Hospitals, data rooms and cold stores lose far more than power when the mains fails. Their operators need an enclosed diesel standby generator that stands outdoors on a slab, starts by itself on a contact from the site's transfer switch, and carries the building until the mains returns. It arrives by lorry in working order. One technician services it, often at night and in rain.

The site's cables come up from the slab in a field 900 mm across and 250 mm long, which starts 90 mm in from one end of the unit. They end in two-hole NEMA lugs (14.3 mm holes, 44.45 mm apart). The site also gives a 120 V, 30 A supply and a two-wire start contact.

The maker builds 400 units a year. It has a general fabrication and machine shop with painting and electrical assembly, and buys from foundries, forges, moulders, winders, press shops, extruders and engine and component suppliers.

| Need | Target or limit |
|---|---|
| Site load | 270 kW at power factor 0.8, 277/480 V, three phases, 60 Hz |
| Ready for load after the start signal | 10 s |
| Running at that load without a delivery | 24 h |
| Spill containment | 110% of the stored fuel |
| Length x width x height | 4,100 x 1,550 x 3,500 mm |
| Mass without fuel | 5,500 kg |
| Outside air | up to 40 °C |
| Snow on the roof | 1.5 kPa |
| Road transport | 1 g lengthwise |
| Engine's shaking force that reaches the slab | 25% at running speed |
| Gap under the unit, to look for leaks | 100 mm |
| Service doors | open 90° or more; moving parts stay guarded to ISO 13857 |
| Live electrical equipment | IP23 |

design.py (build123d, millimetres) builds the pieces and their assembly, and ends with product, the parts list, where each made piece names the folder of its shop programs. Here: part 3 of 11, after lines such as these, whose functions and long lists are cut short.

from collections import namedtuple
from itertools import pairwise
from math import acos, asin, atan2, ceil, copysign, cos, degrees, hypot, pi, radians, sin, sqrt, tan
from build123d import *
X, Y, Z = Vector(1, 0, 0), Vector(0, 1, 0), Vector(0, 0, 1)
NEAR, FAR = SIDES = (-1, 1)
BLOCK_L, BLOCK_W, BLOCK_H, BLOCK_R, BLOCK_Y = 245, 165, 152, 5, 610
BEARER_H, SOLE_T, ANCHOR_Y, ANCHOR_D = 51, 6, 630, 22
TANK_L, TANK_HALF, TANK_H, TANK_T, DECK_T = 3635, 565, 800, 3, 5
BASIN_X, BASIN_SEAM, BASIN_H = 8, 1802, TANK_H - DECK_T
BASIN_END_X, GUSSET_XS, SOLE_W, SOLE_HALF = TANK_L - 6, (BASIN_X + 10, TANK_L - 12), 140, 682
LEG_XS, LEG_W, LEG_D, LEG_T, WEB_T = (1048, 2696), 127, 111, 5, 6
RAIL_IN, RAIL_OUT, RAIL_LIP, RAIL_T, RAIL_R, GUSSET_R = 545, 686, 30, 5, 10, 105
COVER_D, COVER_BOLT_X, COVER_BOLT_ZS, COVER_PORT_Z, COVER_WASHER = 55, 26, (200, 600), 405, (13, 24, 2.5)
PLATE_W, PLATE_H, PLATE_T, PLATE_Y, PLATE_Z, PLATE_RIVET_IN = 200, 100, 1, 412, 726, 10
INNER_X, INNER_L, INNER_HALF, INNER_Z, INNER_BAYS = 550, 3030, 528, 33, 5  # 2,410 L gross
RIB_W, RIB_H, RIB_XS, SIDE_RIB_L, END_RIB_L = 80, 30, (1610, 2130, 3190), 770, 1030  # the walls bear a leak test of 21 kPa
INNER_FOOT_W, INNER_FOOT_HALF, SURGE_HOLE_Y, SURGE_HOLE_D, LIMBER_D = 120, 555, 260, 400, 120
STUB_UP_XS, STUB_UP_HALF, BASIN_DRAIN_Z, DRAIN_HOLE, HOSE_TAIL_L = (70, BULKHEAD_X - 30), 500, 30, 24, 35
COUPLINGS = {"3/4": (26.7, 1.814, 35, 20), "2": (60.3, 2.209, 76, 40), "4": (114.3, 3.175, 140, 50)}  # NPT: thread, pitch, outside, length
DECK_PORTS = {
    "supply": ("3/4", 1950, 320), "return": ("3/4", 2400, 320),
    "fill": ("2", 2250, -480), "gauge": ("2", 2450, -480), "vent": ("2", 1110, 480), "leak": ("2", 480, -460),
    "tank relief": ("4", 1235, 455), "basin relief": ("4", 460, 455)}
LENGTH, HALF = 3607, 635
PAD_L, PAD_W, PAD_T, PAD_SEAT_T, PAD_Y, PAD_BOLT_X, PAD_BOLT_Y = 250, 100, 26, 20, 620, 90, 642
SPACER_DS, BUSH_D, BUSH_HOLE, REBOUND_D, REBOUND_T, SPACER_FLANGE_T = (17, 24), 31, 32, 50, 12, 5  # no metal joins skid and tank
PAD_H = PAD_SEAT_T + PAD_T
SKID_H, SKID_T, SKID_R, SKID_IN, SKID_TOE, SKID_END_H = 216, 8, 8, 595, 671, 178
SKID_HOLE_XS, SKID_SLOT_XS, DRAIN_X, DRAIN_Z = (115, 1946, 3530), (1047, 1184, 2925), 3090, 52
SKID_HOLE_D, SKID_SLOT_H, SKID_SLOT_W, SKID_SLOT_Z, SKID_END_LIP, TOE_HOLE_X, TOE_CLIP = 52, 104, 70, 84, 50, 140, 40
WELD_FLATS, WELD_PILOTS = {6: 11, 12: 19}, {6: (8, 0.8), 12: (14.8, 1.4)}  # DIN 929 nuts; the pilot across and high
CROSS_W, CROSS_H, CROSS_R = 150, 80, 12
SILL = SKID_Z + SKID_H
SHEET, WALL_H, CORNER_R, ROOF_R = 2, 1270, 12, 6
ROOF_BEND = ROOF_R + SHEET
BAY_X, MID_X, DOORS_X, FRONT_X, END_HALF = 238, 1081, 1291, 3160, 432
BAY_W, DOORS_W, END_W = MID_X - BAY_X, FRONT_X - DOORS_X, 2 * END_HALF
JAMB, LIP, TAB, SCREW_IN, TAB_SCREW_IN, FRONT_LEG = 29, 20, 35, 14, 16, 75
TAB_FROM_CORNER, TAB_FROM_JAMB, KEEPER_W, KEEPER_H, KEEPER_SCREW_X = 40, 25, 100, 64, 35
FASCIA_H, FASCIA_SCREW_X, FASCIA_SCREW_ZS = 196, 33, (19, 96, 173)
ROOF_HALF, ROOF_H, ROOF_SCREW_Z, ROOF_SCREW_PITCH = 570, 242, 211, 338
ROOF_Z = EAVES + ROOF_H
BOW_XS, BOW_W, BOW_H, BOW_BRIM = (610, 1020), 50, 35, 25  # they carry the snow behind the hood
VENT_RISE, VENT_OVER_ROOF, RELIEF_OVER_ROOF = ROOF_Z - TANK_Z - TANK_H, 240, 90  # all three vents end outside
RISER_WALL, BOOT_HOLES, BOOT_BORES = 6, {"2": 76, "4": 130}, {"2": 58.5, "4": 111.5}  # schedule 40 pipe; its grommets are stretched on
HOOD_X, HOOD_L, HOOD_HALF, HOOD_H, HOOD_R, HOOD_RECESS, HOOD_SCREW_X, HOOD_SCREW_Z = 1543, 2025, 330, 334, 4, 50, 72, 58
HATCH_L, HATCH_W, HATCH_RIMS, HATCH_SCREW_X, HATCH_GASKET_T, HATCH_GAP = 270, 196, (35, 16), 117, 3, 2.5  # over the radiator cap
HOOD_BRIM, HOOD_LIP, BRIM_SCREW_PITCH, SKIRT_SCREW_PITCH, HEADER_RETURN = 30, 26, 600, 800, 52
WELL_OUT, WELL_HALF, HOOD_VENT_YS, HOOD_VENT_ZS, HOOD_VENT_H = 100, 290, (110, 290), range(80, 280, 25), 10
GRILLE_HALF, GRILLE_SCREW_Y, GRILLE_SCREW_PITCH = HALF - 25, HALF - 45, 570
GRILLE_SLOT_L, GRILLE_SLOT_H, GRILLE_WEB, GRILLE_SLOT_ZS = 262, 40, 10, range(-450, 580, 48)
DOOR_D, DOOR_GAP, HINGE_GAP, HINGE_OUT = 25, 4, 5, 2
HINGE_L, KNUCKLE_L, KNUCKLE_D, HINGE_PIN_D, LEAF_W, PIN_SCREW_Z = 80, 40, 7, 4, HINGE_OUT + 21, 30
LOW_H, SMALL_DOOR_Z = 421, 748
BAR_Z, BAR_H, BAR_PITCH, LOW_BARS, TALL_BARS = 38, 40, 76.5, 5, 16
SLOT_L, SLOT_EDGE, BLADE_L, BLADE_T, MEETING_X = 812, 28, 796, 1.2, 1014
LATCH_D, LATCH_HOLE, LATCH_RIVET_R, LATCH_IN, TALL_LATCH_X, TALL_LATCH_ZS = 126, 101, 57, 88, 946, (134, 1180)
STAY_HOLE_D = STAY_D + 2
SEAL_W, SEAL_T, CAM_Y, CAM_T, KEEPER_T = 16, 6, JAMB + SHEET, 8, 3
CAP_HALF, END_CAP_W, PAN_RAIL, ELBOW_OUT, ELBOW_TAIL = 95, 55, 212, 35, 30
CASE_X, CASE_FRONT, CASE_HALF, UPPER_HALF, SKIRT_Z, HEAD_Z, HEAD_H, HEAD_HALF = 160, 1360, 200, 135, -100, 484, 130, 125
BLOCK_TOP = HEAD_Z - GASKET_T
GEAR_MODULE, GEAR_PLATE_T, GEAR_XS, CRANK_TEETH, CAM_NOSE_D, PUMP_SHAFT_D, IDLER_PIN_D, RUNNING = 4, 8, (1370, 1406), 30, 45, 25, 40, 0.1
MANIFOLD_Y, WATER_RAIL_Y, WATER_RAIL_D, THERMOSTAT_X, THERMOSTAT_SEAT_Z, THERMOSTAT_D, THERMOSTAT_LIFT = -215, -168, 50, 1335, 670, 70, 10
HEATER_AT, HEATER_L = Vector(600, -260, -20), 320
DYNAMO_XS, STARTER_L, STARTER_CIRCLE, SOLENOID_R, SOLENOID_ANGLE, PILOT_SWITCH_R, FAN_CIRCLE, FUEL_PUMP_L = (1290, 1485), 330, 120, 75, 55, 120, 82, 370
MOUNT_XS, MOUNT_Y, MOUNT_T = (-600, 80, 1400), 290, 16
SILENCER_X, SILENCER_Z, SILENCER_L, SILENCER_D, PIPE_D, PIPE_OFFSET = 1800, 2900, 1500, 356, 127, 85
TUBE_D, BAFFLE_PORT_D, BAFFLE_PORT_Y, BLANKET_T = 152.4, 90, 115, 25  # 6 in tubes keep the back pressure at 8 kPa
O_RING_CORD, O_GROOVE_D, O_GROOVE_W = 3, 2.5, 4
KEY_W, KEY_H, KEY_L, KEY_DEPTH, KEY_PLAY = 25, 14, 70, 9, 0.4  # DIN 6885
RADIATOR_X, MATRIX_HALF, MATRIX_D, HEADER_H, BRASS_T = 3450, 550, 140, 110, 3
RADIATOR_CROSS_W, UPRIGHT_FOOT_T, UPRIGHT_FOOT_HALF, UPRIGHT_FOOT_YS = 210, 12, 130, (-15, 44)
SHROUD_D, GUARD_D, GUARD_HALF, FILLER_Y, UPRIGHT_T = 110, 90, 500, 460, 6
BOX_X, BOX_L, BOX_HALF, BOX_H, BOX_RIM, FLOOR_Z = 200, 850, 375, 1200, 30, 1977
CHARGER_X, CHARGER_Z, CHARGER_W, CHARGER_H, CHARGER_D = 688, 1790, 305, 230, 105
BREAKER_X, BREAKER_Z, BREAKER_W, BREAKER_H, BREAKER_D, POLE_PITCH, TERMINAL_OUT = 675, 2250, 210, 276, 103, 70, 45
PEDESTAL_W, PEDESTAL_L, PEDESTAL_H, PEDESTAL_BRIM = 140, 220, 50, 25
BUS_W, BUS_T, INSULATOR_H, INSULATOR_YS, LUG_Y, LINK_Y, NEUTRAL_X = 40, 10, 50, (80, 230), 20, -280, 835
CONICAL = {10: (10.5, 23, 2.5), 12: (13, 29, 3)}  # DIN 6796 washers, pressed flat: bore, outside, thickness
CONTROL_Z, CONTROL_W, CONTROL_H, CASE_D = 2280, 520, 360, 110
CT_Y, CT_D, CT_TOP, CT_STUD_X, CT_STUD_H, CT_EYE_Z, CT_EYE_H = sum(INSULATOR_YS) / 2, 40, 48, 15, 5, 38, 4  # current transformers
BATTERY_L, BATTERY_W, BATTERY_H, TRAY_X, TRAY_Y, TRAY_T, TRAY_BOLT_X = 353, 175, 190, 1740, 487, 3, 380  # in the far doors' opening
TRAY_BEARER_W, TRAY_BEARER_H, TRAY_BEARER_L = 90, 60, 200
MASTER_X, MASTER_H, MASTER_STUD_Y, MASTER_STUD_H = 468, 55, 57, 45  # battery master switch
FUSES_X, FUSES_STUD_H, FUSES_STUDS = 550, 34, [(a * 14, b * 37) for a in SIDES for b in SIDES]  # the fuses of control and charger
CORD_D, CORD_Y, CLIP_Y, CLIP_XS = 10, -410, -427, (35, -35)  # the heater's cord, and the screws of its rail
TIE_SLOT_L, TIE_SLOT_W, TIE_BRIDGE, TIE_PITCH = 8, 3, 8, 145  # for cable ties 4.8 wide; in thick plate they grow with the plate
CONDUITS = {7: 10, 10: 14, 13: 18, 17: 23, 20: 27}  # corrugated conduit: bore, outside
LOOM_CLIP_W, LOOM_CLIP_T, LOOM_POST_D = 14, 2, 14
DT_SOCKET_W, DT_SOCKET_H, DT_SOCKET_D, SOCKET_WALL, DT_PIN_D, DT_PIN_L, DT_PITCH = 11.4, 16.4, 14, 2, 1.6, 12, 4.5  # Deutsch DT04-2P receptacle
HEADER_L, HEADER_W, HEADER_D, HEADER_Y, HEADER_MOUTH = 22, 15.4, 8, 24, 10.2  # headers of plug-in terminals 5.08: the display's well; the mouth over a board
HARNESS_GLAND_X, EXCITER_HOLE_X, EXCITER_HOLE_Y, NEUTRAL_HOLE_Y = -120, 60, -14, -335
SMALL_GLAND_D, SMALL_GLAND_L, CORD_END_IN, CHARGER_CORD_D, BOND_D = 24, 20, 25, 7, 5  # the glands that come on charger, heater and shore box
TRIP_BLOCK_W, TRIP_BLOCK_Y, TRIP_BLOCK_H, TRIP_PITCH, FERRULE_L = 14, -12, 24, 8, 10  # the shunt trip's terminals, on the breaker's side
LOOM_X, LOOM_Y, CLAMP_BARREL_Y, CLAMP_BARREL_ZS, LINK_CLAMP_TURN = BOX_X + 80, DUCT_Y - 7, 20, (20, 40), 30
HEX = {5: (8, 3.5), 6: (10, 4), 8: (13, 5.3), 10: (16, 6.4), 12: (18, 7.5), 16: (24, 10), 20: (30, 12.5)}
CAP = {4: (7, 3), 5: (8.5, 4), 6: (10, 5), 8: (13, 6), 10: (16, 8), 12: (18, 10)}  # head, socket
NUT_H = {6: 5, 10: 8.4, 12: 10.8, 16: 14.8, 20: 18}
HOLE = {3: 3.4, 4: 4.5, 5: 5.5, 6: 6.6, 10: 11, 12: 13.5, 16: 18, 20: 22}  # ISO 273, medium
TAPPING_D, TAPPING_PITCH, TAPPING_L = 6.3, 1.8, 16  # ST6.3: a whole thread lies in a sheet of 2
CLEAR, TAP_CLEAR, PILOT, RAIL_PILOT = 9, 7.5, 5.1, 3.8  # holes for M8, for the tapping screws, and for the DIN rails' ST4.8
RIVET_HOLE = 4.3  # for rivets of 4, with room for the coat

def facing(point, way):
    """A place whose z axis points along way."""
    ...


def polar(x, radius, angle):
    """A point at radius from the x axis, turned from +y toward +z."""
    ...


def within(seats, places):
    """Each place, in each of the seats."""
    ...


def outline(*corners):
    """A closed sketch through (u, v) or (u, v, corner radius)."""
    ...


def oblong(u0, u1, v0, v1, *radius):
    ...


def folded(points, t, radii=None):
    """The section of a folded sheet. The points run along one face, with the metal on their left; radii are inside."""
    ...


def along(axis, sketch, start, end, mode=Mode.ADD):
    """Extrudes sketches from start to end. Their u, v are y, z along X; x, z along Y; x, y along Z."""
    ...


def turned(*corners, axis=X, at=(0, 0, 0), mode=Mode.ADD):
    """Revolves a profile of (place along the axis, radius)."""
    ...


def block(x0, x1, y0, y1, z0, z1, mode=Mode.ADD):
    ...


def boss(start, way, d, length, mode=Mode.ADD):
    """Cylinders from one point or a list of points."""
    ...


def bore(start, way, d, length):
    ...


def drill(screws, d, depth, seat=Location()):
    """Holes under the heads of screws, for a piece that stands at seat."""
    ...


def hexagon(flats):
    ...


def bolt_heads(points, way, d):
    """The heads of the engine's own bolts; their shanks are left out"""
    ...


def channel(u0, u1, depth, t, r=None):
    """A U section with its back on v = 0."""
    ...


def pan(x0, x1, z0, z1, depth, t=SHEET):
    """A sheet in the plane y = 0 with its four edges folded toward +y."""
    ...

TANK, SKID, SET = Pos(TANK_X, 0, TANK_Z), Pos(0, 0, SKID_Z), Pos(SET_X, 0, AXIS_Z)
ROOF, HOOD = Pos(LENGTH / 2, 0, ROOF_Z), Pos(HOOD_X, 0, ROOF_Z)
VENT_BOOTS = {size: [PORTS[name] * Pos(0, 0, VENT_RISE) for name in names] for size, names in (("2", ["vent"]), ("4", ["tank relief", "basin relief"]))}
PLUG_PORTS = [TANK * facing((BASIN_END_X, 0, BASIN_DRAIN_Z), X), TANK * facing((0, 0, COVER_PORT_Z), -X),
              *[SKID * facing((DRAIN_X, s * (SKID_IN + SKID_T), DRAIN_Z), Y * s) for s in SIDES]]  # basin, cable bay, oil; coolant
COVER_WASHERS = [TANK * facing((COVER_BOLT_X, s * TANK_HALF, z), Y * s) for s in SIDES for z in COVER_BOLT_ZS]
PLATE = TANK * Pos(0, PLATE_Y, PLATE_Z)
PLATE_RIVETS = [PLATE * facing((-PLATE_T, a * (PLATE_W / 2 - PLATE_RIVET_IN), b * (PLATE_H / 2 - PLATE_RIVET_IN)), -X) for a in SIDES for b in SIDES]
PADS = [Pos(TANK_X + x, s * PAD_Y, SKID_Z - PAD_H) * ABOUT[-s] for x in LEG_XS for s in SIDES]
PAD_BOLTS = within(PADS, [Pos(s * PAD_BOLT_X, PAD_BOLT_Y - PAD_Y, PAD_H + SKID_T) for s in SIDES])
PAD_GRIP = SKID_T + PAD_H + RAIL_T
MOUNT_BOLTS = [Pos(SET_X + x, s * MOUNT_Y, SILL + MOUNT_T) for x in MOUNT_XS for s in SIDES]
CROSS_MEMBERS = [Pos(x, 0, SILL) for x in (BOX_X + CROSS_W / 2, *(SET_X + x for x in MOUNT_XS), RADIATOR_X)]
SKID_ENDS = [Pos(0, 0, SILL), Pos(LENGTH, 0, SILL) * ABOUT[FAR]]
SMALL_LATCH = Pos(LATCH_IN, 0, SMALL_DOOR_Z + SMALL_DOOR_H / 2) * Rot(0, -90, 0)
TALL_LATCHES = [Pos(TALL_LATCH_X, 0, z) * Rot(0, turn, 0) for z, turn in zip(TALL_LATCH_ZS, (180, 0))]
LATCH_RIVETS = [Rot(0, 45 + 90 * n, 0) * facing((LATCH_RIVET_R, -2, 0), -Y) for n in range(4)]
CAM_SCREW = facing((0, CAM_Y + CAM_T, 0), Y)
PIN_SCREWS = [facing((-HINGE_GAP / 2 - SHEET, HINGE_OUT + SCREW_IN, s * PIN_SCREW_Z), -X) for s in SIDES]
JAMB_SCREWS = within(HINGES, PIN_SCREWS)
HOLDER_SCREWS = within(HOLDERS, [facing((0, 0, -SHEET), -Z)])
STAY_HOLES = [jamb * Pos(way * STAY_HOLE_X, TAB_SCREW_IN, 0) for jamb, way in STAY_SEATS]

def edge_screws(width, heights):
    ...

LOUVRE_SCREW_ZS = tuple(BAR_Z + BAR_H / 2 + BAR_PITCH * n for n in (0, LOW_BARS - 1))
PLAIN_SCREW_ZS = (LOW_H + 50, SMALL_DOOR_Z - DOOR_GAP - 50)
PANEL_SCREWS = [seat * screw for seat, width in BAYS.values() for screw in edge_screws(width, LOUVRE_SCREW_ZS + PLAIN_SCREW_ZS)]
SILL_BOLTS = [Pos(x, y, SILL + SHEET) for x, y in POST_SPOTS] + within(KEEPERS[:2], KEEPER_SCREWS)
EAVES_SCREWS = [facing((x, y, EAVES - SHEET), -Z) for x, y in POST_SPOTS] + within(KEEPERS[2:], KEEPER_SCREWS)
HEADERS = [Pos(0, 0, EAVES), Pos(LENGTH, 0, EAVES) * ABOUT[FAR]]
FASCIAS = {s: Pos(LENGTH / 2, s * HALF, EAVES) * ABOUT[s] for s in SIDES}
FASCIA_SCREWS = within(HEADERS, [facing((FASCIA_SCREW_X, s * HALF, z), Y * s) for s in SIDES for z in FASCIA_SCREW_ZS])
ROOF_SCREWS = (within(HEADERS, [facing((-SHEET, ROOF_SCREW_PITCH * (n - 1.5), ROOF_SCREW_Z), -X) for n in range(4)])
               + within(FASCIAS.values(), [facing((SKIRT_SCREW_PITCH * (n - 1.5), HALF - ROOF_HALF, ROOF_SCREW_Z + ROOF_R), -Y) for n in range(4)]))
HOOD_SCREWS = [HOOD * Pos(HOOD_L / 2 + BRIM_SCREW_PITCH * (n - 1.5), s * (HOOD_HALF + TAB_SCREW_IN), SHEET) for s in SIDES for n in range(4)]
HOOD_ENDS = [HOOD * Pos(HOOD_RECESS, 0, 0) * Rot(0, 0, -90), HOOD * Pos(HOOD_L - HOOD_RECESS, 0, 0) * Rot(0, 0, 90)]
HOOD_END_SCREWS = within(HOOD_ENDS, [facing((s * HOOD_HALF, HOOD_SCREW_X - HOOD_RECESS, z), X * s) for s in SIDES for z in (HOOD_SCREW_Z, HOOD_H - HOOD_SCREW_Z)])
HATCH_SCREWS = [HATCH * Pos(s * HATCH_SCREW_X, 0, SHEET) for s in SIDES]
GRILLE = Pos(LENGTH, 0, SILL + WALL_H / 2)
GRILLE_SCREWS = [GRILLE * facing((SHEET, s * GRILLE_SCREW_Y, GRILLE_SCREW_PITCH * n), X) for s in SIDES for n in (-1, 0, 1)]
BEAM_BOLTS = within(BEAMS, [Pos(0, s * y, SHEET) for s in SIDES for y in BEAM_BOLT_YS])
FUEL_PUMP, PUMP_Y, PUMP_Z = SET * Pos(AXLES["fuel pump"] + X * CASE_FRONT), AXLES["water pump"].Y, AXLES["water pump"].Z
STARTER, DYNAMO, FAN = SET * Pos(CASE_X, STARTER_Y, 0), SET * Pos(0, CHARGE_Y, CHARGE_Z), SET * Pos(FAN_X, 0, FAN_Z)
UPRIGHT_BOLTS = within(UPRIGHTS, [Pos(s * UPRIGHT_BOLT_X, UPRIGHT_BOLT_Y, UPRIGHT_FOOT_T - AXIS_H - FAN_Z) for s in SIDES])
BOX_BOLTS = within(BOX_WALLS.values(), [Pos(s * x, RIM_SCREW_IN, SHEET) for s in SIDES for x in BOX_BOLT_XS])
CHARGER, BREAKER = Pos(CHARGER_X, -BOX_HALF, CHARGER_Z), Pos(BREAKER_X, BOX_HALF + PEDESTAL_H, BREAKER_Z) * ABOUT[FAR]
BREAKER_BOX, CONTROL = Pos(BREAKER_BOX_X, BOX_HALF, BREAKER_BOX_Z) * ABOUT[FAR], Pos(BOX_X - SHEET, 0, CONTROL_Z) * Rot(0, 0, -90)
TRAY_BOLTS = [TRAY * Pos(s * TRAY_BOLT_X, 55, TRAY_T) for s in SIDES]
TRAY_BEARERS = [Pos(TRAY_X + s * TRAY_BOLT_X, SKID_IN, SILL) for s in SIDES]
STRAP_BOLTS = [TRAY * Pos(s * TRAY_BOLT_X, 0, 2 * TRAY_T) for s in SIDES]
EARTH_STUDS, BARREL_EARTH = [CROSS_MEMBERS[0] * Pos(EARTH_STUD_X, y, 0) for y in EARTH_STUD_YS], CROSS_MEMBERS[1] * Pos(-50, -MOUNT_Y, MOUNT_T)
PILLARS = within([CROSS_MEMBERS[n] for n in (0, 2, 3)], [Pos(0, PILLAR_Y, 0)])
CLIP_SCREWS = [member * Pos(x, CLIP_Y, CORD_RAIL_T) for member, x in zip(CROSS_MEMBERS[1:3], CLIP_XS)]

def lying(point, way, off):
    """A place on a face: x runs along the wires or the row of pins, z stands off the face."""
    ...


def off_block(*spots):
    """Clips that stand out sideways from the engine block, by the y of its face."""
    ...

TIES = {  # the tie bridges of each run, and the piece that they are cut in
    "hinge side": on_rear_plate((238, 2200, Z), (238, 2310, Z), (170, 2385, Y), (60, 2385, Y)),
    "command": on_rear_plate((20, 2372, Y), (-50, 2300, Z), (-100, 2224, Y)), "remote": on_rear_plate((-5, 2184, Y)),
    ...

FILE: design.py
LOOM_CLIPS = {  # the clips of each run on the engine: casting, bore, places and how far they stand off
    "pickup": ("Flywheel housing", CONDUITS[7], [(SET * lying(polar(22, 296, a), polar(0, 1, a + 90), polar(0, 1, a)), 16) for a in (-20, 8, 36)]),
    "minus rear": ("Flywheel housing", 13, [(SET * lying((100, 310, -93), X, Y), 48)]),
    "minus front": ("Engine block", 13, off_block((330, 280, -78, X, PAN_RAIL))),
    "starter riser": ("Engine block", CONDUITS[17], off_block((525, LOOM_Y, -93, Z, PAN_RAIL))),
    "solenoid": ("Starter case", 11, [(STARTER * lying((305, 68, 0), Z, Y), 18)]),
    "front riser": ("Engine block", CONDUITS[13], off_block((1045, 235, -70, Z, CASE_HALF), (1045, 235, 50, Z, CASE_HALF), (1095, 235, 225, Z, 196))),
    "coolant side": ("Engine block", CONDUITS[7], off_block((1250, 235, 275, X, 181))),
    "coolant pump": ("Fuel pump", CONDUITS[7], [(FUEL_PUMP * lying((-45, 81, 0), Z, Y), 16)]),
    "coolant deck": ("Engine block", CONDUITS[7], [(SET * lying((1362, y, BLOCK_TOP + 16), Y, Z), 16) for y in (85, -60)]),
    "coolant end": ("Thermostat housing", CONDUITS[7], [(SET * lying((THERMOSTAT_X + 61, -145, 555), Z, X), 16)]),
    "dynamo": ("Engine block", CONDUITS[17], off_block((1245, LOOM_Y, -93, Z, PAN_RAIL))),
    "heater": ("Engine block", CORD_D, off_block((260, -260, -80, Z, -CASE_HALF), *[(x, -260, HEATER_AT.Z, X, -CASE_HALF) for x in (330, 460)]))}
# Sockets, studs and glands of the bought units, each in its unit's own frame
SENDER_SOCKET, LEAK_SOCKET, STARTER_SOCKET = Pos(0, 0, 50), Pos(0, 0, 90), lying(polar(255, PILOT_SWITCH_R, SOLENOID_ANGLE), Y, X)
FUEL_SOCKETS = [lying((-260, 108, -2), X, -Z), lying((-190, 108, -42), X, -Z)]  # shut-off solenoid, governor actuator; they face down, and so drain
STARTER_STUDS = [facing(polar(240, SOLENOID_R, SOLENOID_ANGLE), X), facing((STARTER_L, 0, 0), X)]  # battery, earth
DYNAMO_STUDS = [facing((DYNAMO_XS[0] - 6, y, -25), -X) for y in (25, -25)]  # B+, B-
MASTER_STUDS, FUSE_STUDS = [Pos(0, s * MASTER_STUD_Y, MASTER_STUD_H) for s in SIDES], [Pos(x, y, FUSES_STUD_H) for x, y in FUSES_STUDS]
CT_STUDS, DISPLAY_SOCKET = [Pos(s * CT_STUD_X, 0, CT_TOP + CT_STUD_H) for s in SIDES], lying((0, HEADER_Y, -59.5), X, -Z)
TRIP_BLOCK = lying(((BREAKER_W + TRIP_BLOCK_W) / 2, TRIP_BLOCK_Y, 0), Z, Y)
HEATER_GLAND, CHARGER_GLANDS = facing((0, 0, 0), -X), [facing((-88, -30, 2 - CHARGER_H / 2), -Z), facing((-125, 0, 30), Y)]  # mains below, 24 V through the wall
SHORE_GLANDS = [facing((s * 30, -35, -60), -Z) for s in SIDES] + [facing((-60, -35, s * 30), -X) for s in SIDES]  # heater, charger, earth, site
EXCITER_HOLE = CONTROL * facing((EXCITER_HOLE_X, EXCITER_HOLE_Y, -CONTROL_H / 2), -Z)
TRIP_HOLE = BREAKER * TRIP_BLOCK * Pos(0, 0, PEDESTAL_H + SHEET - TRIP_BLOCK_Y)
NEUTRAL_HOLE = Pos(NEUTRAL_X, NEUTRAL_HOLE_Y, FLOOR_Z)

def tie_slots(bridges, t, seat=Location()):
    """Two slots at each place, with the bridge for a cable tie between them."""
    length, width = max(TIE_SLOT_L, 1.5 * t), max(TIE_SLOT_W, t)
    slots = [Pos(0, s * (TIE_BRIDGE + width) / 2) * oblong(-length / 2, length / 2, -width / 2, width / 2) for s in SIDES]
    extrude([bridge * slot for bridge in within([seat.inverse()], bridges) for slot in slots], amount=t, both=True, mode=Mode.SUBTRACT)


def bridges_in(piece):
    return [place for owner, places in TIES.values() if owner == piece for place in places]


def loom_clips(casting, seat=SET):
    """Cushioned P-clips on posts."""
    for d, place, reach in [(d, seat.inverse() * place, reach) for owner, d, clips in LOOM_CLIPS.values() if owner == casting for place, reach in clips]:
        r, way, off = d / 2 + LOOM_CLIP_T, place.x_axis.direction, place.z_axis.direction
        screw = place * Pos(0, r + LOOM_POST_D / 2, 2 * LOOM_CLIP_T - r)
        boss(screw.position, -off, LOOM_POST_D, reach - r + 5 * LOOM_CLIP_T)
        extrude(screw * oblong(1 - LOOM_CLIP_W / 2, LOOM_CLIP_W / 2 - 1, -r - LOOM_POST_D / 2, 0), amount=1.5 * LOOM_CLIP_T, dir=-off)
        bolt_heads([screw.position], off, 6)
        boss(place.position - way * LOOM_CLIP_W / 2, way, 2 * r, LOOM_CLIP_W)
        bore(place.position - way * LOOM_CLIP_W / 2, way, d, LOOM_CLIP_W)


def dt_socket(mouth, height):
    """A Deutsch DT04-2P receptacle that is moulded on its unit; its latch is left out"""
    for wall, depth, mode in ((SOCKET_WALL, height, Mode.ADD), (0, DT_SOCKET_D, Mode.SUBTRACT)):
        x, y = DT_SOCKET_W / 2 + wall, DT_SOCKET_H / 2 + wall
        extrude(mouth * oblong(-x, x, -y, y, wall + 0.5), amount=depth, dir=-mouth.z_axis.direction, mode=mode)
    boss([(mouth * Pos(s * DT_PITCH / 2, 0, -DT_SOCKET_D)).position for s in SIDES], mouth.z_axis.direction, DT_PIN_D, DT_PIN_L)


def terminal_studs(faces, d):
    """Studs with their nuts, over room for the ring lugs; the rubber boots over the live ones are left out"""
    for face in faces:
        way = face.z_axis.direction
        boss(face.position, way, d, 1.6 * d)
        bolt_heads([face.position + way * d / 2], way, d)


def cord_glands(faces, *cords):
    """Glands that come on a unit, each drawn tight on its cord; the terminals lie behind them."""
    for face, d in zip(faces, cords):
        way = face.z_axis.direction
        boss(face.position, way, SMALL_GLAND_D, SMALL_GLAND_L)
        if d:
            bore(face.position - way * CORD_END_IN, way, d, CORD_END_IN + SMALL_GLAND_L)


# ---------------------------------------------------------------- standard parts

def make_bolt(d, length):
    with BuildPart() as bolt:
        along(Z, hexagon(HEX[d][0]), 0, HEX[d][1])
        boss((0, 0, 0), -Z, d, length)
    return bolt.part


def make_bar_bolt():
    """With its captive conical washer, pressed flat."""
    with BuildPart() as bolt:
        add(make_bolt(10, 25))
        boss((0, 0, 0), -Z, *CONICAL[10][1:])
    return bolt.part


def make_cap_screw(d, length):
    with BuildPart() as screw:
        boss((0, 0, 0), Z, CAP[d][0], d)
        boss((0, 0, 0), -Z, d, length)
        along(Z, hexagon(CAP[d][1]), 0.45 * d, d, Mode.SUBTRACT)
    return screw.part


def make_tapping_screw():
    """The teeth under its flange lock it and bite through the paint; they are left out"""
    r = TAPPING_D / 2
    with BuildPart() as screw:
        turned((1.2, 0), (1.2, 7.5), (0, 7.5), (0, r), (3 - TAPPING_L, r), (-TAPPING_L, r / 2), (-TAPPING_L, 0), axis=Z)
        along(Z, hexagon(10), 1.2, 6)
    return screw.part


def make_board_screw():
    with BuildPart() as screw:
        turned((2.4, 0), (2.4, 1.6), (1, 2.8), (0, 2.8), (0, 1.5), (-6, 1.5), (-6, 0), axis=Z)
    return screw.part


def make_rail_screw():
    with BuildPart() as screw:
        turned((4, 0), (4, 3), (2.3, 4.55), (0, 4.55), (0, 2.4), (-5.7, 2.4), (-9.5, 0.5), (-9.5, 0), axis=Z)
    return screw.part


def make_nut(d):
    with BuildPart() as nut:
        along(Z, hexagon(HEX[d][0]), 0, NUT_H[d])
        bore((0, 0, 0), Z, d, NUT_H[d])
    return nut.part


def make_lug_nut():
    """With its captive conical washer, pressed flat."""
    with BuildPart() as nut:
        add(make_nut(12))
        add(make_sleeve(*CONICAL[12], -Z))
    return nut.part


def make_lock_nut(d):
    flats, top = HEX[d][0], NUT_H[d] + 0.3 * d
    with BuildPart() as nut:
        along(Z, hexagon(flats), 0, NUT_H[d])
        turned((NUT_H[d], 0), (NUT_H[d], 0.47 * flats), (top, 0.4 * flats), (top, 0), axis=Z)
        bore((0, 0, 0), Z, d, top)
    return nut.part


def make_weld_nut(d):
    """Its pilot centres it in the sheet."""
    with BuildPart() as nut:
        along(Z, hexagon(WELD_FLATS[d]), 0, NUT_H[d])
        bore((0, 0, 0), Z, d, NUT_H[d])
        add(make_sleeve(d * 9 / 8, *WELD_PILOTS[d], -Z))
    return nut.part


def make_sleeve(inside, outside, length, axis=Z):
    """A washer, ring or straight length of tube."""
    with BuildPart() as sleeve:
        boss((0, 0, 0), axis, outside, length)
        bore((0, 0, 0), axis, inside, length)
    return sleeve.part


def make_rivet():
    with BuildPart() as rivet:
        turned((2.4, 0), (1.7, 2.2), (0, 3.5), (0, 2), (-4, 2), (-4, 3.5), (-5.7, 2.2), (-6.4, 0), axis=Z)
    return rivet.part


def make_dowel(d, length):
    r, edge = d / 2, d / 10
    with BuildPart() as dowel:
        turned((0, 0), (0, r - edge), (edge, r), (length - edge, r), (length, r - edge), (length, 0), axis=Z)
    return dowel.part


def make_key():
    with BuildPart() as key:
        with BuildSketch():
            SlotOverall(KEY_L, KEY_W)
        extrude(amount=KEY_H)
    return key.part


def make_o_ring(inside):
    with BuildPart() as ring:
        Torus((inside + O_RING_CORD) / 2, O_RING_CORD / 2)
    return ring.part


# ---------------------------------------------------------------- tank

def make_timber_block():
    with BuildPart() as timber:
        along(X, oblong(-BLOCK_W / 2, BLOCK_W / 2, 0, BLOCK_H, BLOCK_R), -BLOCK_L / 2, BLOCK_L / 2)
    return timber.part


def make_bearer():
    reach = TANK_HALF + LEG_D
    with BuildPart() as bearer:
        along(Y, oblong(-LEG_W / 2, LEG_W / 2, 0, BEARER_H, 2 * LEG_T), -reach, reach)
        along(Y, oblong(LEG_T - LEG_W / 2, LEG_W / 2 - LEG_T, LEG_T, BEARER_H - LEG_T, LEG_T), -reach, reach, Mode.SUBTRACT)
        bore([(0, s * ANCHOR_Y, 0) for s in SIDES], Z, ANCHOR_D, BEARER_H)  # anchor holes
    return bearer.part


def make_sole():
    with BuildPart() as sole:
        along(Z, oblong(-SOLE_W / 2, SOLE_W / 2, -SOLE_HALF, SOLE_HALF, 3), -SOLE_T, 0)
        bore([(0, s * ANCHOR_Y, 0) for s in SIDES], -Z, ANCHOR_D, SOLE_T)
    return sole.part


def make_leg():
    """Its upper corners are clipped to clear the rail's bend."""
    with BuildPart() as leg:
        along(Z, channel(-LEG_W / 2, LEG_W / 2, LEG_D, LEG_T), 0, TANK_H)
        along(X, outline((LEG_D, TANK_H), (LEG_D - RAIL_R, TANK_H), (LEG_D, TANK_H - RAIL_R)), -LEG_W / 2, LEG_W / 2, Mode.SUBTRACT)
    return leg.part


def make_leg_stiffener():
    half = LEG_W / 2 - LEG_T
    with BuildPart() as stiffener:
        along(Z, outline((-half, LEG_T, LEG_T), (half, LEG_T, LEG_T), (half, LEG_D), (-half, LEG_D)), -WEB_T / 2, WEB_T / 2)
    return stiffener.part


def make_gusset():
    with BuildPart() as gusset:
        with BuildSketch(Plane.YZ):
            Circle(GUSSET_R)
            Rectangle(GUSSET_R, GUSSET_R, align=(Align.MIN, Align.MAX), mode=Mode.INTERSECT)
        extrude(amount=WEB_T / 2, both=True)
    return gusset.part


def make_tank_rail():
    """The rail's holes lie evenly about its legs, so it is handed."""
    with BuildPart() as rail:
        along(X, folded([(-RAIL_IN, RAIL_T), (-RAIL_OUT, RAIL_T), (-RAIL_OUT, RAIL_T - RAIL_LIP)], RAIL_T, RAIL_R), 0, TANK_L)
        drill(PAD_BOLTS, BUSH_HOLE, PAD_GRIP, TANK * Pos(0, 0, TANK_H))
    return rail.part


def make_far_tank_rail():
    with BuildPart() as rail:
        add(make_tank_rail())
        mirror(about=Plane.XZ, mode=Mode.REPLACE)
    return rail.part


def stub_up():
    """The window for the site's cables"""
    return oblong(*STUB_UP_XS, -STUB_UP_HALF, STUB_UP_HALF, 20)


def make_rear_basin():
    with BuildPart() as basin:
        along(X, channel(-TANK_HALF, TANK_HALF, BASIN_H, TANK_T), BASIN_X, BASIN_SEAM)
        along(Z, stub_up(), 0, TANK_T, Mode.SUBTRACT)
        drill(COVER_WASHERS, HOLE[12], TANK_T, TANK)
    return basin.part


def make_front_basin():
    with BuildPart() as basin:
        along(X, channel(-TANK_HALF, TANK_HALF, BASIN_H, TANK_T), 0, TANK_L - BASIN_SEAM)
    return basin.part


def tank_wall(half, height):
    """The plate that fills a tank's U."""
    inside = half - TANK_T
    return outline((-inside, TANK_T, TANK_T), (inside, TANK_T, TANK_T), (inside, height), (-inside, height))


def make_bulkhead():
    with BuildPart() as wall:
        along(X, tank_wall(TANK_HALF, BASIN_H), 0, TANK_T)
    return wall.part


def make_basin_end():
    with BuildPart() as wall:
        along(X, tank_wall(TANK_HALF, BASIN_H), -TANK_T, 0)
        drill(PLUG_PORTS[:1], DRAIN_HOLE, TANK_T, TANK * Pos(BASIN_END_X, 0, 0))
    return wall.part


def make_inner_shell():
    with BuildPart() as shell:
        along(X, channel(-INNER_HALF, INNER_HALF, BASIN_H - INNER_Z, TANK_T), -6, INNER_L + 9)
    return shell.part


def make_inner_end():
    with BuildPart() as wall:
        along(X, tank_wall(INNER_HALF, BASIN_H - INNER_Z), 0, TANK_T)
    return wall.part


def make_tank_baffle():
    height = BASIN_H - INNER_Z
    with BuildPart() as baffle:
        along(X, tank_wall(INNER_HALF, height), 0, TANK_T)
        bore([(0, s * SURGE_HOLE_Y, height / 2) for s in SIDES], X, SURGE_HOLE_D, TANK_T)
        bore([(0, s * SURGE_HOLE_Y, z) for s in SIDES for z in (TANK_T, height)], X, LIMBER_D, TANK_T)  # fuel passes below, air above
    return baffle.part


def make_inner_foot():
    half = INNER_FOOT_W / 2
    with BuildPart() as foot:
        along(Y, folded([(half, TANK_T), (half, INNER_Z), (-half, INNER_Z), (-half, TANK_T)], TANK_T), -INNER_FOOT_HALF, INNER_FOOT_HALF)
    return foot.part


def make_tank_rib(length):
    """A channel whose toes are welded to a wall."""
    half = RIB_W / 2
    with BuildPart() as rib:
        along(Y, folded([(half, 0), (half, RIB_H), (-half, RIB_H), (-half, 0)], TANK_T), -length / 2, length / 2)
    return rib.part


def make_deck():
    with BuildPart() as deck:
        block(BASIN_X, TANK_L, -TANK_HALF, TANK_HALF, -DECK_T, 0)
        along(Z, stub_up(), -DECK_T, 0, Mode.SUBTRACT)
        for size, x, y in DECK_PORTS.values():
            bore((x, y, 0), -Z, round(COUPLINGS[size][0]) + 1, DECK_T)
    return deck.part


def make_end_cover():
    half, r = TANK_HALF - TANK_T, BASIN_X - TANK_T
    with BuildPart() as cover:
        along(Z, folded([(COVER_D, half), (0, half), (0, -half), (COVER_D, -half)], TANK_T, r), 7, BASIN_H - BASIN_X)
        along(Y, folded([(COVER_D, BASIN_H), (0, BASIN_H), (0, 0)], TANK_T, r), BASIN_X - half, half - BASIN_X)
        drill(COVER_WASHERS, WELD_PILOTS[12][0], 2 * TANK_T, TANK)
        drill(PLUG_PORTS[1:2], DRAIN_HOLE, TANK_T, TANK)
        drill(PLATE_RIVETS, RIVET_HOLE, 4, TANK)
    return cover.part


def make_rating_plate():
    with BuildPart() as plate:
        along(X, oblong(-PLATE_W / 2, PLATE_W / 2, -PLATE_H / 2, PLATE_H / 2, 4), -PLATE_T, 0)
        drill(PLATE_RIVETS, RIVET_HOLE, PLATE_T, PLATE)
    return plate.part


def make_coupling(size):
    thread, _, outside, length = COUPLINGS[size]
    return make_sleeve(thread, outside, length)


def make_drain_coupling():
    """Its hose tail passes through the skid's web; the hose's crimped ferrules are left out"""
    thread, _, outside, length = COUPLINGS["3/4"]
    neck, tip = DRAIN_HOLE / 2 - 0.5, -SKID_T - HOSE_TAIL_L
    with BuildPart() as coupling:
        turned((tip, 5), (tip, 6.5), (tip + 6, 8), (tip + 6, 7), (-SKID_T, 7), (-SKID_T, neck), (0, neck), (0, outside / 2), (length, outside / 2),
               (length, thread / 2), (2, thread / 2), (2, 5), axis=Z)
    return coupling.part


def make_plug():
    with BuildPart() as plug:
        boss((0, 0, 6), Z, COUPLINGS["3/4"][0], 17)
        block(-8, 8, -8, 8, 23, 34)
    return plug.part


def make_dip_tube():
    r, reach = COUPLINGS["3/4"][0] / 2, TANK_H - INNER_Z - TANK_T - 25
    with BuildPart() as dip:
        turned((-reach, 6.5), (-reach, 8), (5, 8), (5, r), (24, r), (24, 17), (36, 17), (36, 8), (65, 8), (65, 6.5), axis=Z)
    return dip.part


def make_fill_pipe():
    r = COUPLINGS["2"][0] / 2
    with BuildPart() as fill:
        turned((15, 26), (15, r), (300, r), (300, 42), (335, 42, 6), (335, 0), (328, 0), (328, 26), axis=Z)
        block(-35, 35, -4, 4, 335, 350)
    return fill.part


def make_vent():
    """Its riser stands behind the far middle post and ends above the roof."""
    r, top = COUPLINGS["2"][0] / 2, VENT_RISE + VENT_OVER_ROOF
    with BuildPart() as vent:
        turned((15, 26), (15, r), (top, r), (top, 48), (top - 35, 52), (top - 35, 56), (top + 8, 52, 8), (top + 15, 0), (top, 0), (top, 26), axis=Z)
        bore((-40, 0, top - 20), X, 38, 80)
    return vent.part


def make_fuel_gauge():
    r = COUPLINGS["2"][0] / 2
    with BuildPart() as gauge:
        turned((-730, 0), (-730, 22), (-670, 22), (-670, 4), (15, 4), (15, r), (45, r), (45, 38), (75, 38, 5), (75, 0), axis=Z)
    return gauge.part


def make_leak_switch():
    r = COUPLINGS["2"][0] / 2
    with BuildPart() as switch:
        turned((-785, 0), (-785, 15), (-755, 15), (-755, 4), (15, 4), (15, r), (50, r), (50, 18), (75, 18), (75, 0), axis=Z)
        dt_socket(LEAK_SOCKET, 15)
    return switch.part


def make_emergency_vent():
    r, top = COUPLINGS["4"][0] / 2, VENT_RISE + RELIEF_OVER_ROOF
    with BuildPart() as vent:
        turned((20, r - RISER_WALL), (20, r), (top, r), (top + 15, 80), (top + 45, 80, 8), (top + 55, 0), (top + 20, 0), (top + 20, r - RISER_WALL), axis=Z)
    return vent.part


def make_vent_boot(size):
    """It seals a riser in the roof, and lets the set shake beside it."""
    return make_round_grommet(BOOT_HOLES[size], BOOT_BORES[size], SHEET, [1], [2])


# ---------------------------------------------------------------- skid

def make_pad(t):
    """An isolator, or the steel seat under it."""
    with BuildPart() as pad:
        along(Z, oblong(-PAD_L / 2, PAD_L / 2, -PAD_W / 2, PAD_W / 2, 10), 0, t)
        drill(PAD_BOLTS[:2], BUSH_HOLE, PAD_GRIP, PADS[0])
    return pad.part


def make_rebound_bush():
    """It lines the hole in the tank's rail and seat; its flange takes the rebound."""
    with BuildPart() as bush:
        add(make_sleeve(SPACER_DS[1], REBOUND_D, REBOUND_T))
        add(make_sleeve(SPACER_DS[1], BUSH_D, REBOUND_T + RAIL_T + PAD_SEAT_T))
    return bush.part


def make_rebound_spacer():
    """The bolt is tightened on it, against the skid's toe, and so doesn't squeeze the pad."""
    with BuildPart() as spacer:
        add(make_sleeve(*SPACER_DS, REBOUND_T + RAIL_T + PAD_H))
        add(make_sleeve(SPACER_DS[0], REBOUND_D, SPACER_FLANGE_T, -Z))
    return spacer.part


def make_skid_rail(side):
    with BuildPart() as rail:
        along(X, folded([(-SKID_TOE, 0), (-SKID_IN, 0), (-SKID_IN, SKID_H), (-HALF, SKID_H)], SKID_T, SKID_R), 0, LENGTH)
        clipped = [outline((x, -SKID_IN - 20), (x, -SKID_TOE), (x + run, -SKID_TOE)) for x, run in ((0, TOE_CLIP), (LENGTH, -TOE_CLIP))]
        along(Z, clipped, 0, SKID_T, Mode.SUBTRACT)
        with BuildSketch(Plane.XZ.offset(SKID_IN)):
            with Locations([(x, SKID_H / 2) for x in SKID_HOLE_XS]):
                Circle(SKID_HOLE_D / 2)
            with Locations([(x, SKID_SLOT_Z) for x in SKID_SLOT_XS]):
                SlotOverall(SKID_SLOT_H, SKID_SLOT_W, rotation=90)  # lifting slots, kept two thicknesses off the bend
        extrude(amount=SKID_T, mode=Mode.SUBTRACT)
        bore([(x, -PAD_BOLT_Y, 0) for x in (TOE_HOLE_X, LENGTH - TOE_HOLE_X)], Z, HOLE[16], SKID_T)
        if side == FAR:
            mirror(about=Plane.XZ, mode=Mode.REPLACE)
        drill(PLUG_PORTS[2:], DRAIN_HOLE, SKID_T, SKID)
        drill(STAY_HOLES, STAY_HOLE_D, SKID_T, SKID)
        drill(PAD_BOLTS, HOLE[16], SKID_T, SKID)
        drill(SILL_BOLTS, 8, 12, SKID)
    return rail.part


def make_skid_end():
    with BuildPart() as end:
        along(Y, folded([(SKID_END_LIP, 0), (0, 0), (0, -SKID_END_H), (SKID_END_LIP, -SKID_END_H)], SKID_T, CROSS_R), -SKID_IN, SKID_IN)
        drill(SILL_BOLTS, 8, 12, SKID_ENDS[0])
    return end.part


def make_cross_member(number):
    seat, half = CROSS_MEMBERS[number], (RADIATOR_CROSS_W if number == 4 else CROSS_W) / 2
    with BuildPart() as member:
        along(Y, folded([(half, -CROSS_H), (half, 0), (-half, 0), (-half, -CROSS_H)], SKID_T, CROSS_R), -SKID_IN, SKID_IN)
        drill(MOUNT_BOLTS, HOLE[20], MOUNT_T + SKID_T, seat)
        drill(UPRIGHT_BOLTS, HOLE[12], UPRIGHT_FOOT_T + SKID_T, seat)
        drill(EARTH_STUDS, HOLE[10], SKID_T, seat)
        tie_slots(bridges_in("Rear cross member"), SKID_T, seat)
        drill(PILLARS + CLIP_SCREWS, 6, 12, seat)
        drill(BOX_BOLTS, 8, SHEET + SKID_T, seat)
    return member.part


def make_tray_bearer():
    half = TRAY_BEARER_W / 2
    with BuildPart() as bearer:
        along(Y, folded([(half, -TRAY_BEARER_H), (half, 0), (-half, 0), (-half, -TRAY_BEARER_H)], SKID_T, CROSS_R), -TRAY_BEARER_L, 0)
        drill(TRAY_BOLTS + STRAP_BOLTS, 8, 2 * TRAY_T + SKID_T, TRAY_BEARERS[0])
    return bearer.part


# ---------------------------------------------------------------- housing

def post_tabs(axis, start, end):
    """Tabs folded in at the foot and the head of a post, with reliefs beside them."""
    reliefs = [oblong(0, SHEET, z, z + 5) for z in (0, WALL_H - 5)]
    along(axis, reliefs, start - SHEET, end + SHEET, Mode.SUBTRACT)
    along(axis, folded([(TAB, WALL_H), (0, WALL_H), (0, 0), (TAB, 0)], SHEET), start, end)


def post_holes(seat):
    drill(SILL_BOLTS, CLEAR, SHEET, seat)
    drill(EAVES_SCREWS, TAP_CLEAR, SHEET, seat)
    drill(JAMB_SCREWS, HOLE[4], SHEET, seat)
    drill(HOLDER_SCREWS, HOLE[5], SHEET, seat)
    drill(PANEL_SCREWS + GRILLE_SCREWS, PILOT, 2 * SHEET, seat)


def make_corner_post(side):
    end = HALF - END_HALF
    with BuildPart() as post:
        section = folded([(JAMB, end + LIP), (JAMB, end), (0, end), (0, 0), (BAY_X, 0), (BAY_X, JAMB), (BAY_X + LIP, JAMB)],
                         SHEET, [SHEET, SHEET, CORNER_R, SHEET, SHEET])
        along(Z, section, 0, WALL_H)
        post_tabs(X, TAB_FROM_CORNER, BAY_X - TAB_FROM_JAMB)
        post_tabs(Y, TAB_FROM_CORNER, end - TAB_FROM_JAMB)
        if side == FAR:
            mirror(about=Plane.XZ, mode=Mode.REPLACE)
        post_holes(Pos(0, side * HALF, SILL))
    return post.part


def make_middle_post(side):
    width = DOORS_X - MID_X
    with BuildPart() as post:
        along(Z, folded([(-LIP, JAMB), (0, JAMB), (0, 0), (width, 0), (width, JAMB), (width + LIP, JAMB)], SHEET), 0, WALL_H)
        post_tabs(X, TAB_FROM_JAMB, width - TAB_FROM_JAMB)
        if side == FAR:
            mirror(about=Plane.XZ, mode=Mode.REPLACE)
        post_holes(Pos(MID_X, side * HALF, SILL))
    return post.part


def make_front_post(side):
    edge = FRONT_X - LENGTH
    with BuildPart() as post:
        along(Z, folded([(edge - LIP, JAMB), (edge, JAMB), (edge, 0), (0, 0), (0, FRONT_LEG)], SHEET, [SHEET, SHEET, CORNER_R]), 0, WALL_H)
        post_tabs(X, edge + TAB_FROM_JAMB, -TAB_FROM_CORNER)
        if side == FAR:
            mirror(about=Plane.XZ, mode=Mode.REPLACE)
        post_holes(Pos(LENGTH, side * HALF, SILL))
    return post.part


def make_fascia(side):
    ledge, half = HALF - ROOF_HALF + SHEET, LENGTH / 2 - CORNER_R
    with BuildPart() as fascia:
        along(X, folded([(ledge, ROOF_H - ROOF_BEND), (ledge, FASCIA_H), (0, FASCIA_H), (0, 0), (TAB, 0)], SHEET, ROOF_R), -half, half)
        drill(BEAM_BOLTS, CLEAR, SHEET, FASCIAS[side])
        drill(FASCIA_SCREWS, TAP_CLEAR, SHEET, FASCIAS[side])
        drill(EAVES_SCREWS + ROOF_SCREWS, PILOT, 5, FASCIAS[side])
    return fascia.part


def make_header():
    half, flat, top = HALF - SHEET, HALF - SHEET - CORNER_R, ROOF_HALF - 2 * SHEET
    with BuildPart() as header:
        along(Z, folded([(HEADER_RETURN, half), (0, half), (0, -half), (HEADER_RETURN, -half)], SHEET, CORNER_R - SHEET), ROOF_BEND, FASCIA_H - ROOF_BEND)
        along(Y, folded([(0, FASCIA_H), (0, 0), (TAB, 0)], SHEET), TAB - half, half - TAB)
        block(0, SHEET, -flat, flat, 2 * SHEET, FASCIA_H)
        block(0, SHEET, -top, top, FASCIA_H, ROOF_H - ROOF_BEND)
        drill(EAVES_SCREWS + ROOF_SCREWS + FASCIA_SCREWS, PILOT, 2 * SHEET, HEADERS[0])
    return header.part


def hatch_opening():
    x, y = HATCH_L / 2 - HATCH_RIMS[0], HATCH_W / 2 - HATCH_RIMS[1]
    return oblong(-x, x, -y, y, 30)


def make_roof():
    half, drop, skirt = LENGTH / 2 + SHEET, FASCIA_H + 1 - ROOF_H, FASCIA_H + ROOF_R - ROOF_H
    with BuildPart() as roof:
        along(X, folded([(ROOF_HALF, skirt), (ROOF_HALF, 0), (-ROOF_HALF, 0), (-ROOF_HALF, skirt)], SHEET, ROOF_R), ROOF_BEND - half, half - ROOF_BEND)
        along(Y, folded([(half, drop), (half, 0), (-half, 0), (-half, drop)], SHEET, ROOF_R), ROOF_BEND - ROOF_HALF, ROOF_HALF - ROOF_BEND)
        start = SILENCER_X - LENGTH / 2
        along(Z, oblong(start - WELL_OUT, start + SILENCER_L + WELL_OUT, -WELL_HALF, WELL_HALF, 30), -SHEET, 0, Mode.SUBTRACT)  # silencer well
        along(Z, Pos(RADIATOR_X - LENGTH / 2, FILLER_Y) * hatch_opening(), -SHEET, 0, Mode.SUBTRACT)
        drill(HATCH_SCREWS, WELD_PILOTS[6][0], 2 * SHEET + HATCH_GAP, ROOF)
        for size, boots in VENT_BOOTS.items():
            drill(boots, BOOT_HOLES[size], SHEET, ROOF)
        drill(ROOF_SCREWS, TAP_CLEAR, SHEET, ROOF)
        drill(HOOD_SCREWS, PILOT, 2 * SHEET, ROOF)
    return roof.part


def make_roof_bow():
    half, brim, reach = BOW_W / 2, BOW_W / 2 + BOW_BRIM, ROOF_HALF - ROOF_BEND - SHEET
    with BuildPart() as bow:
        along(Y, folded([(brim, 0), (half, 0), (half, -BOW_H), (-half, -BOW_H), (-half, 0), (-brim, 0)], SHEET), -reach, reach)
    return bow.part


def make_hatch(t=SHEET):
    with BuildPart() as hatch:
        along(Z, oblong(-HATCH_L / 2, HATCH_L / 2, -HATCH_W / 2, HATCH_W / 2, 15), 0, t)
        bore([(s * HATCH_SCREW_X, 0, 0) for s in SIDES], Z, HOLE[6], t)
    return hatch.part


def make_hatch_gasket():
    with BuildPart() as gasket:
        add(make_hatch(HATCH_GASKET_T))
        along(Z, hatch_opening(), 0, HATCH_GASKET_T, Mode.SUBTRACT)
    return gasket.part

def make_hood():
    """Its brims and ends are bedded on the roof in a bead of sealant, which is left out"""
    brim, lip, bend = HOOD_HALF + HOOD_BRIM, HOOD_H - HOOD_LIP, HOOD_R + SHEET
    with BuildPart() as hood:
        section = folded([(brim, SHEET), (HOOD_HALF, SHEET), (HOOD_HALF, HOOD_H), (-HOOD_HALF, HOOD_H), (-HOOD_HALF, SHEET), (-brim, SHEET)], SHEET, HOOD_R)
        along(X, section, 2 * SHEET, HOOD_L - 2 * SHEET)
        along(Y, folded([(HOOD_L, lip), (HOOD_L, HOOD_H), (0, HOOD_H), (0, lip)], SHEET), bend - HOOD_HALF, HOOD_HALF - bend)
        drill(HOOD_SCREWS + HOOD_END_SCREWS, TAP_CLEAR, SHEET, HOOD)
    return hood.part


def make_hood_end():
    with BuildPart() as end:
        pan(SHEET - HOOD_HALF, HOOD_HALF - SHEET, 0, HOOD_H - SHEET, 40)
        drill(HOOD_END_SCREWS, PILOT, 2 * SHEET, HOOD_ENDS[0])
    return end.part


def make_hood_outlet_end():
    with BuildPart() as end:
        add(make_hood_end())
        bore((0, 0, SILENCER_Z + PIPE_OFFSET - ROOF_Z), Y, TUBE_D + 20, SHEET)
        vents = [oblong(*[s * y for y in HOOD_VENT_YS], z, z + HOOD_VENT_H) for s in SIDES for z in HOOD_VENT_ZS]
        along(Y, vents, 0, SHEET, Mode.SUBTRACT)
    return end.part


def make_grille():
    with BuildPart() as grille:
        along(X, oblong(-GRILLE_HALF, GRILLE_HALF, -WALL_H / 2, WALL_H / 2, 5), 0, SHEET)
        slot = oblong(-GRILLE_SLOT_L / 2, GRILLE_SLOT_L / 2, 0, GRILLE_SLOT_H)
        slots = [Pos((GRILLE_SLOT_L + GRILLE_WEB) * (n - 1.5), z) * slot for n in range(4) for z in GRILLE_SLOT_ZS]
        along(X, slots, 0, SHEET, Mode.SUBTRACT)
        drill(GRILLE_SCREWS, TAP_CLEAR, SHEET, GRILLE)
    return grille.part


def louvre_slots(x0, x1, bars, top):
    """The slots between a panel's bars; the first and the last run out at its edges."""
    edges = [0, *(BAR_Z + BAR_PITCH * n + rise for n in range(bars) for rise in (0, BAR_H)), top]
    along(Y, [oblong(x0, x1, z0, z1) for z0, z1 in zip(edges[::2], edges[1::2])], 0, SHEET, Mode.SUBTRACT)


def make_louvre_blade():
    with BuildPart() as blade:
        along(X, folded([(38, 77), (38, 65), (0, BAR_H + 1), (0, 18)], BLADE_T), -BLADE_L / 2, BLADE_L / 2)
    return blade.part


def make_louvre_panel(width):
    with BuildPart() as panel:
        along(Z, channel(0, width, DOOR_D, SHEET), 0, LOW_H)
        louvre_slots(12, width - 12, LOW_BARS, LOW_H)
        drill(edge_screws(width, LOUVRE_SCREW_ZS), TAP_CLEAR, SHEET)
    return panel.part


def make_plain_panel(width):
    with BuildPart() as panel:
        pan(0, width, LOW_H, SMALL_DOOR_Z - DOOR_GAP, DOOR_D)
        drill(edge_screws(width, PLAIN_SCREW_ZS), TAP_CLEAR, SHEET)
    return panel.part


def latch_holes(latches):
    drill(within(latches, [facing((0, 0, 0), -Y)]), LATCH_HOLE, SHEET)
    drill(within(latches, LATCH_RIVETS), RIVET_HOLE, 2 + SHEET)


def make_small_door(width):
    with BuildPart() as door:
        pan(DOOR_GAP, width - HINGE_GAP, SMALL_DOOR_Z, WALL_H - DOOR_GAP, DOOR_D)
        latch_holes([SMALL_LATCH])
    return door.part


def make_latch_door():
    with BuildPart() as door:
        along(Z, channel(HINGE_GAP, MEETING_X, DOOR_D, SHEET), DOOR_GAP, WALL_H - DOOR_GAP)
        louvre_slots(SLOT_EDGE, SLOT_EDGE + SLOT_L, TALL_BARS, WALL_H)
        latch_holes(TALL_LATCHES)
    return door.part


def make_lap_door():
    """Its lip lies behind the latch door, which keeps it shut."""
    left, right = MEETING_X + 3, DOORS_W - HINGE_GAP
    with BuildPart() as door:
        section = folded([(left - 18, DOOR_D + 0.3), (left, DOOR_D + 0.3), (left, 0), (right, 0), (right, DOOR_D)], SHEET)
        along(Z, section, DOOR_GAP, WALL_H - DOOR_GAP)
        louvre_slots(DOORS_W - SLOT_EDGE - SLOT_L, DOORS_W - SLOT_EDGE, TALL_BARS, WALL_H)
    return door.part


def make_hinge_pin_leaf():
    root, end = KNUCKLE_L / 2 + RUNNING, HINGE_L / 2
    with BuildPart() as leaf:
        for s in SIDES:
            block(-HINGE_GAP / 2, 1.5, 0, LEAF_W, s * root, s * end)
            boss((0, 0, s * root), Z * s, KNUCKLE_D, end - root)
        boss((0, 0, -end), Z, HINGE_PIN_D, HINGE_L)
        drill(PIN_SCREWS, 4, 6)
    return leaf.part


def make_hinge_door_leaf():
    with BuildPart() as leaf:
        block(-1.5, HINGE_GAP / 2, 0, LEAF_W, -KNUCKLE_L / 2, KNUCKLE_L / 2)
        boss((0, 0, -KNUCKLE_L / 2), Z, KNUCKLE_D, KNUCKLE_L)
        bore((0, 0, -KNUCKLE_L / 2), Z, HINGE_PIN_D + RUNNING, KNUCKLE_L)
    return leaf.part


def make_latch_cup():
    r = LATCH_HOLE / 2 - 0.5
    with BuildPart() as cup:
        turned((-2, r - 2), (-2, LATCH_D / 2), (0, LATCH_D / 2), (0, r), (20, r - 6), (20, 12), (24, 12), (24, 6.05), (18, 6.05), (18, r - 8), axis=Y)
        drill(LATCH_RIVETS, RIVET_HOLE, 2)
    return cup.part


def make_latch_handle():
    with BuildPart() as handle:
        turned((1, 0), (1, 14), (17.9, 14), (17.9, 6), (24.1, 6), (24.1, 11), (CAM_Y, 11), (CAM_Y, 0), axis=Y)
        along(Y, oblong(-39, 39, -9, 9, 8), 2, 11)
        along(Y, oblong(-4, 4, -4, 4), CAM_Y, CAM_Y + CAM_T - 0.5)
        block(-1, 1, 1, 5, -4, 4, Mode.SUBTRACT)  # keyway of the lock
        drill([CAM_SCREW], 6, 15)
    return handle.part
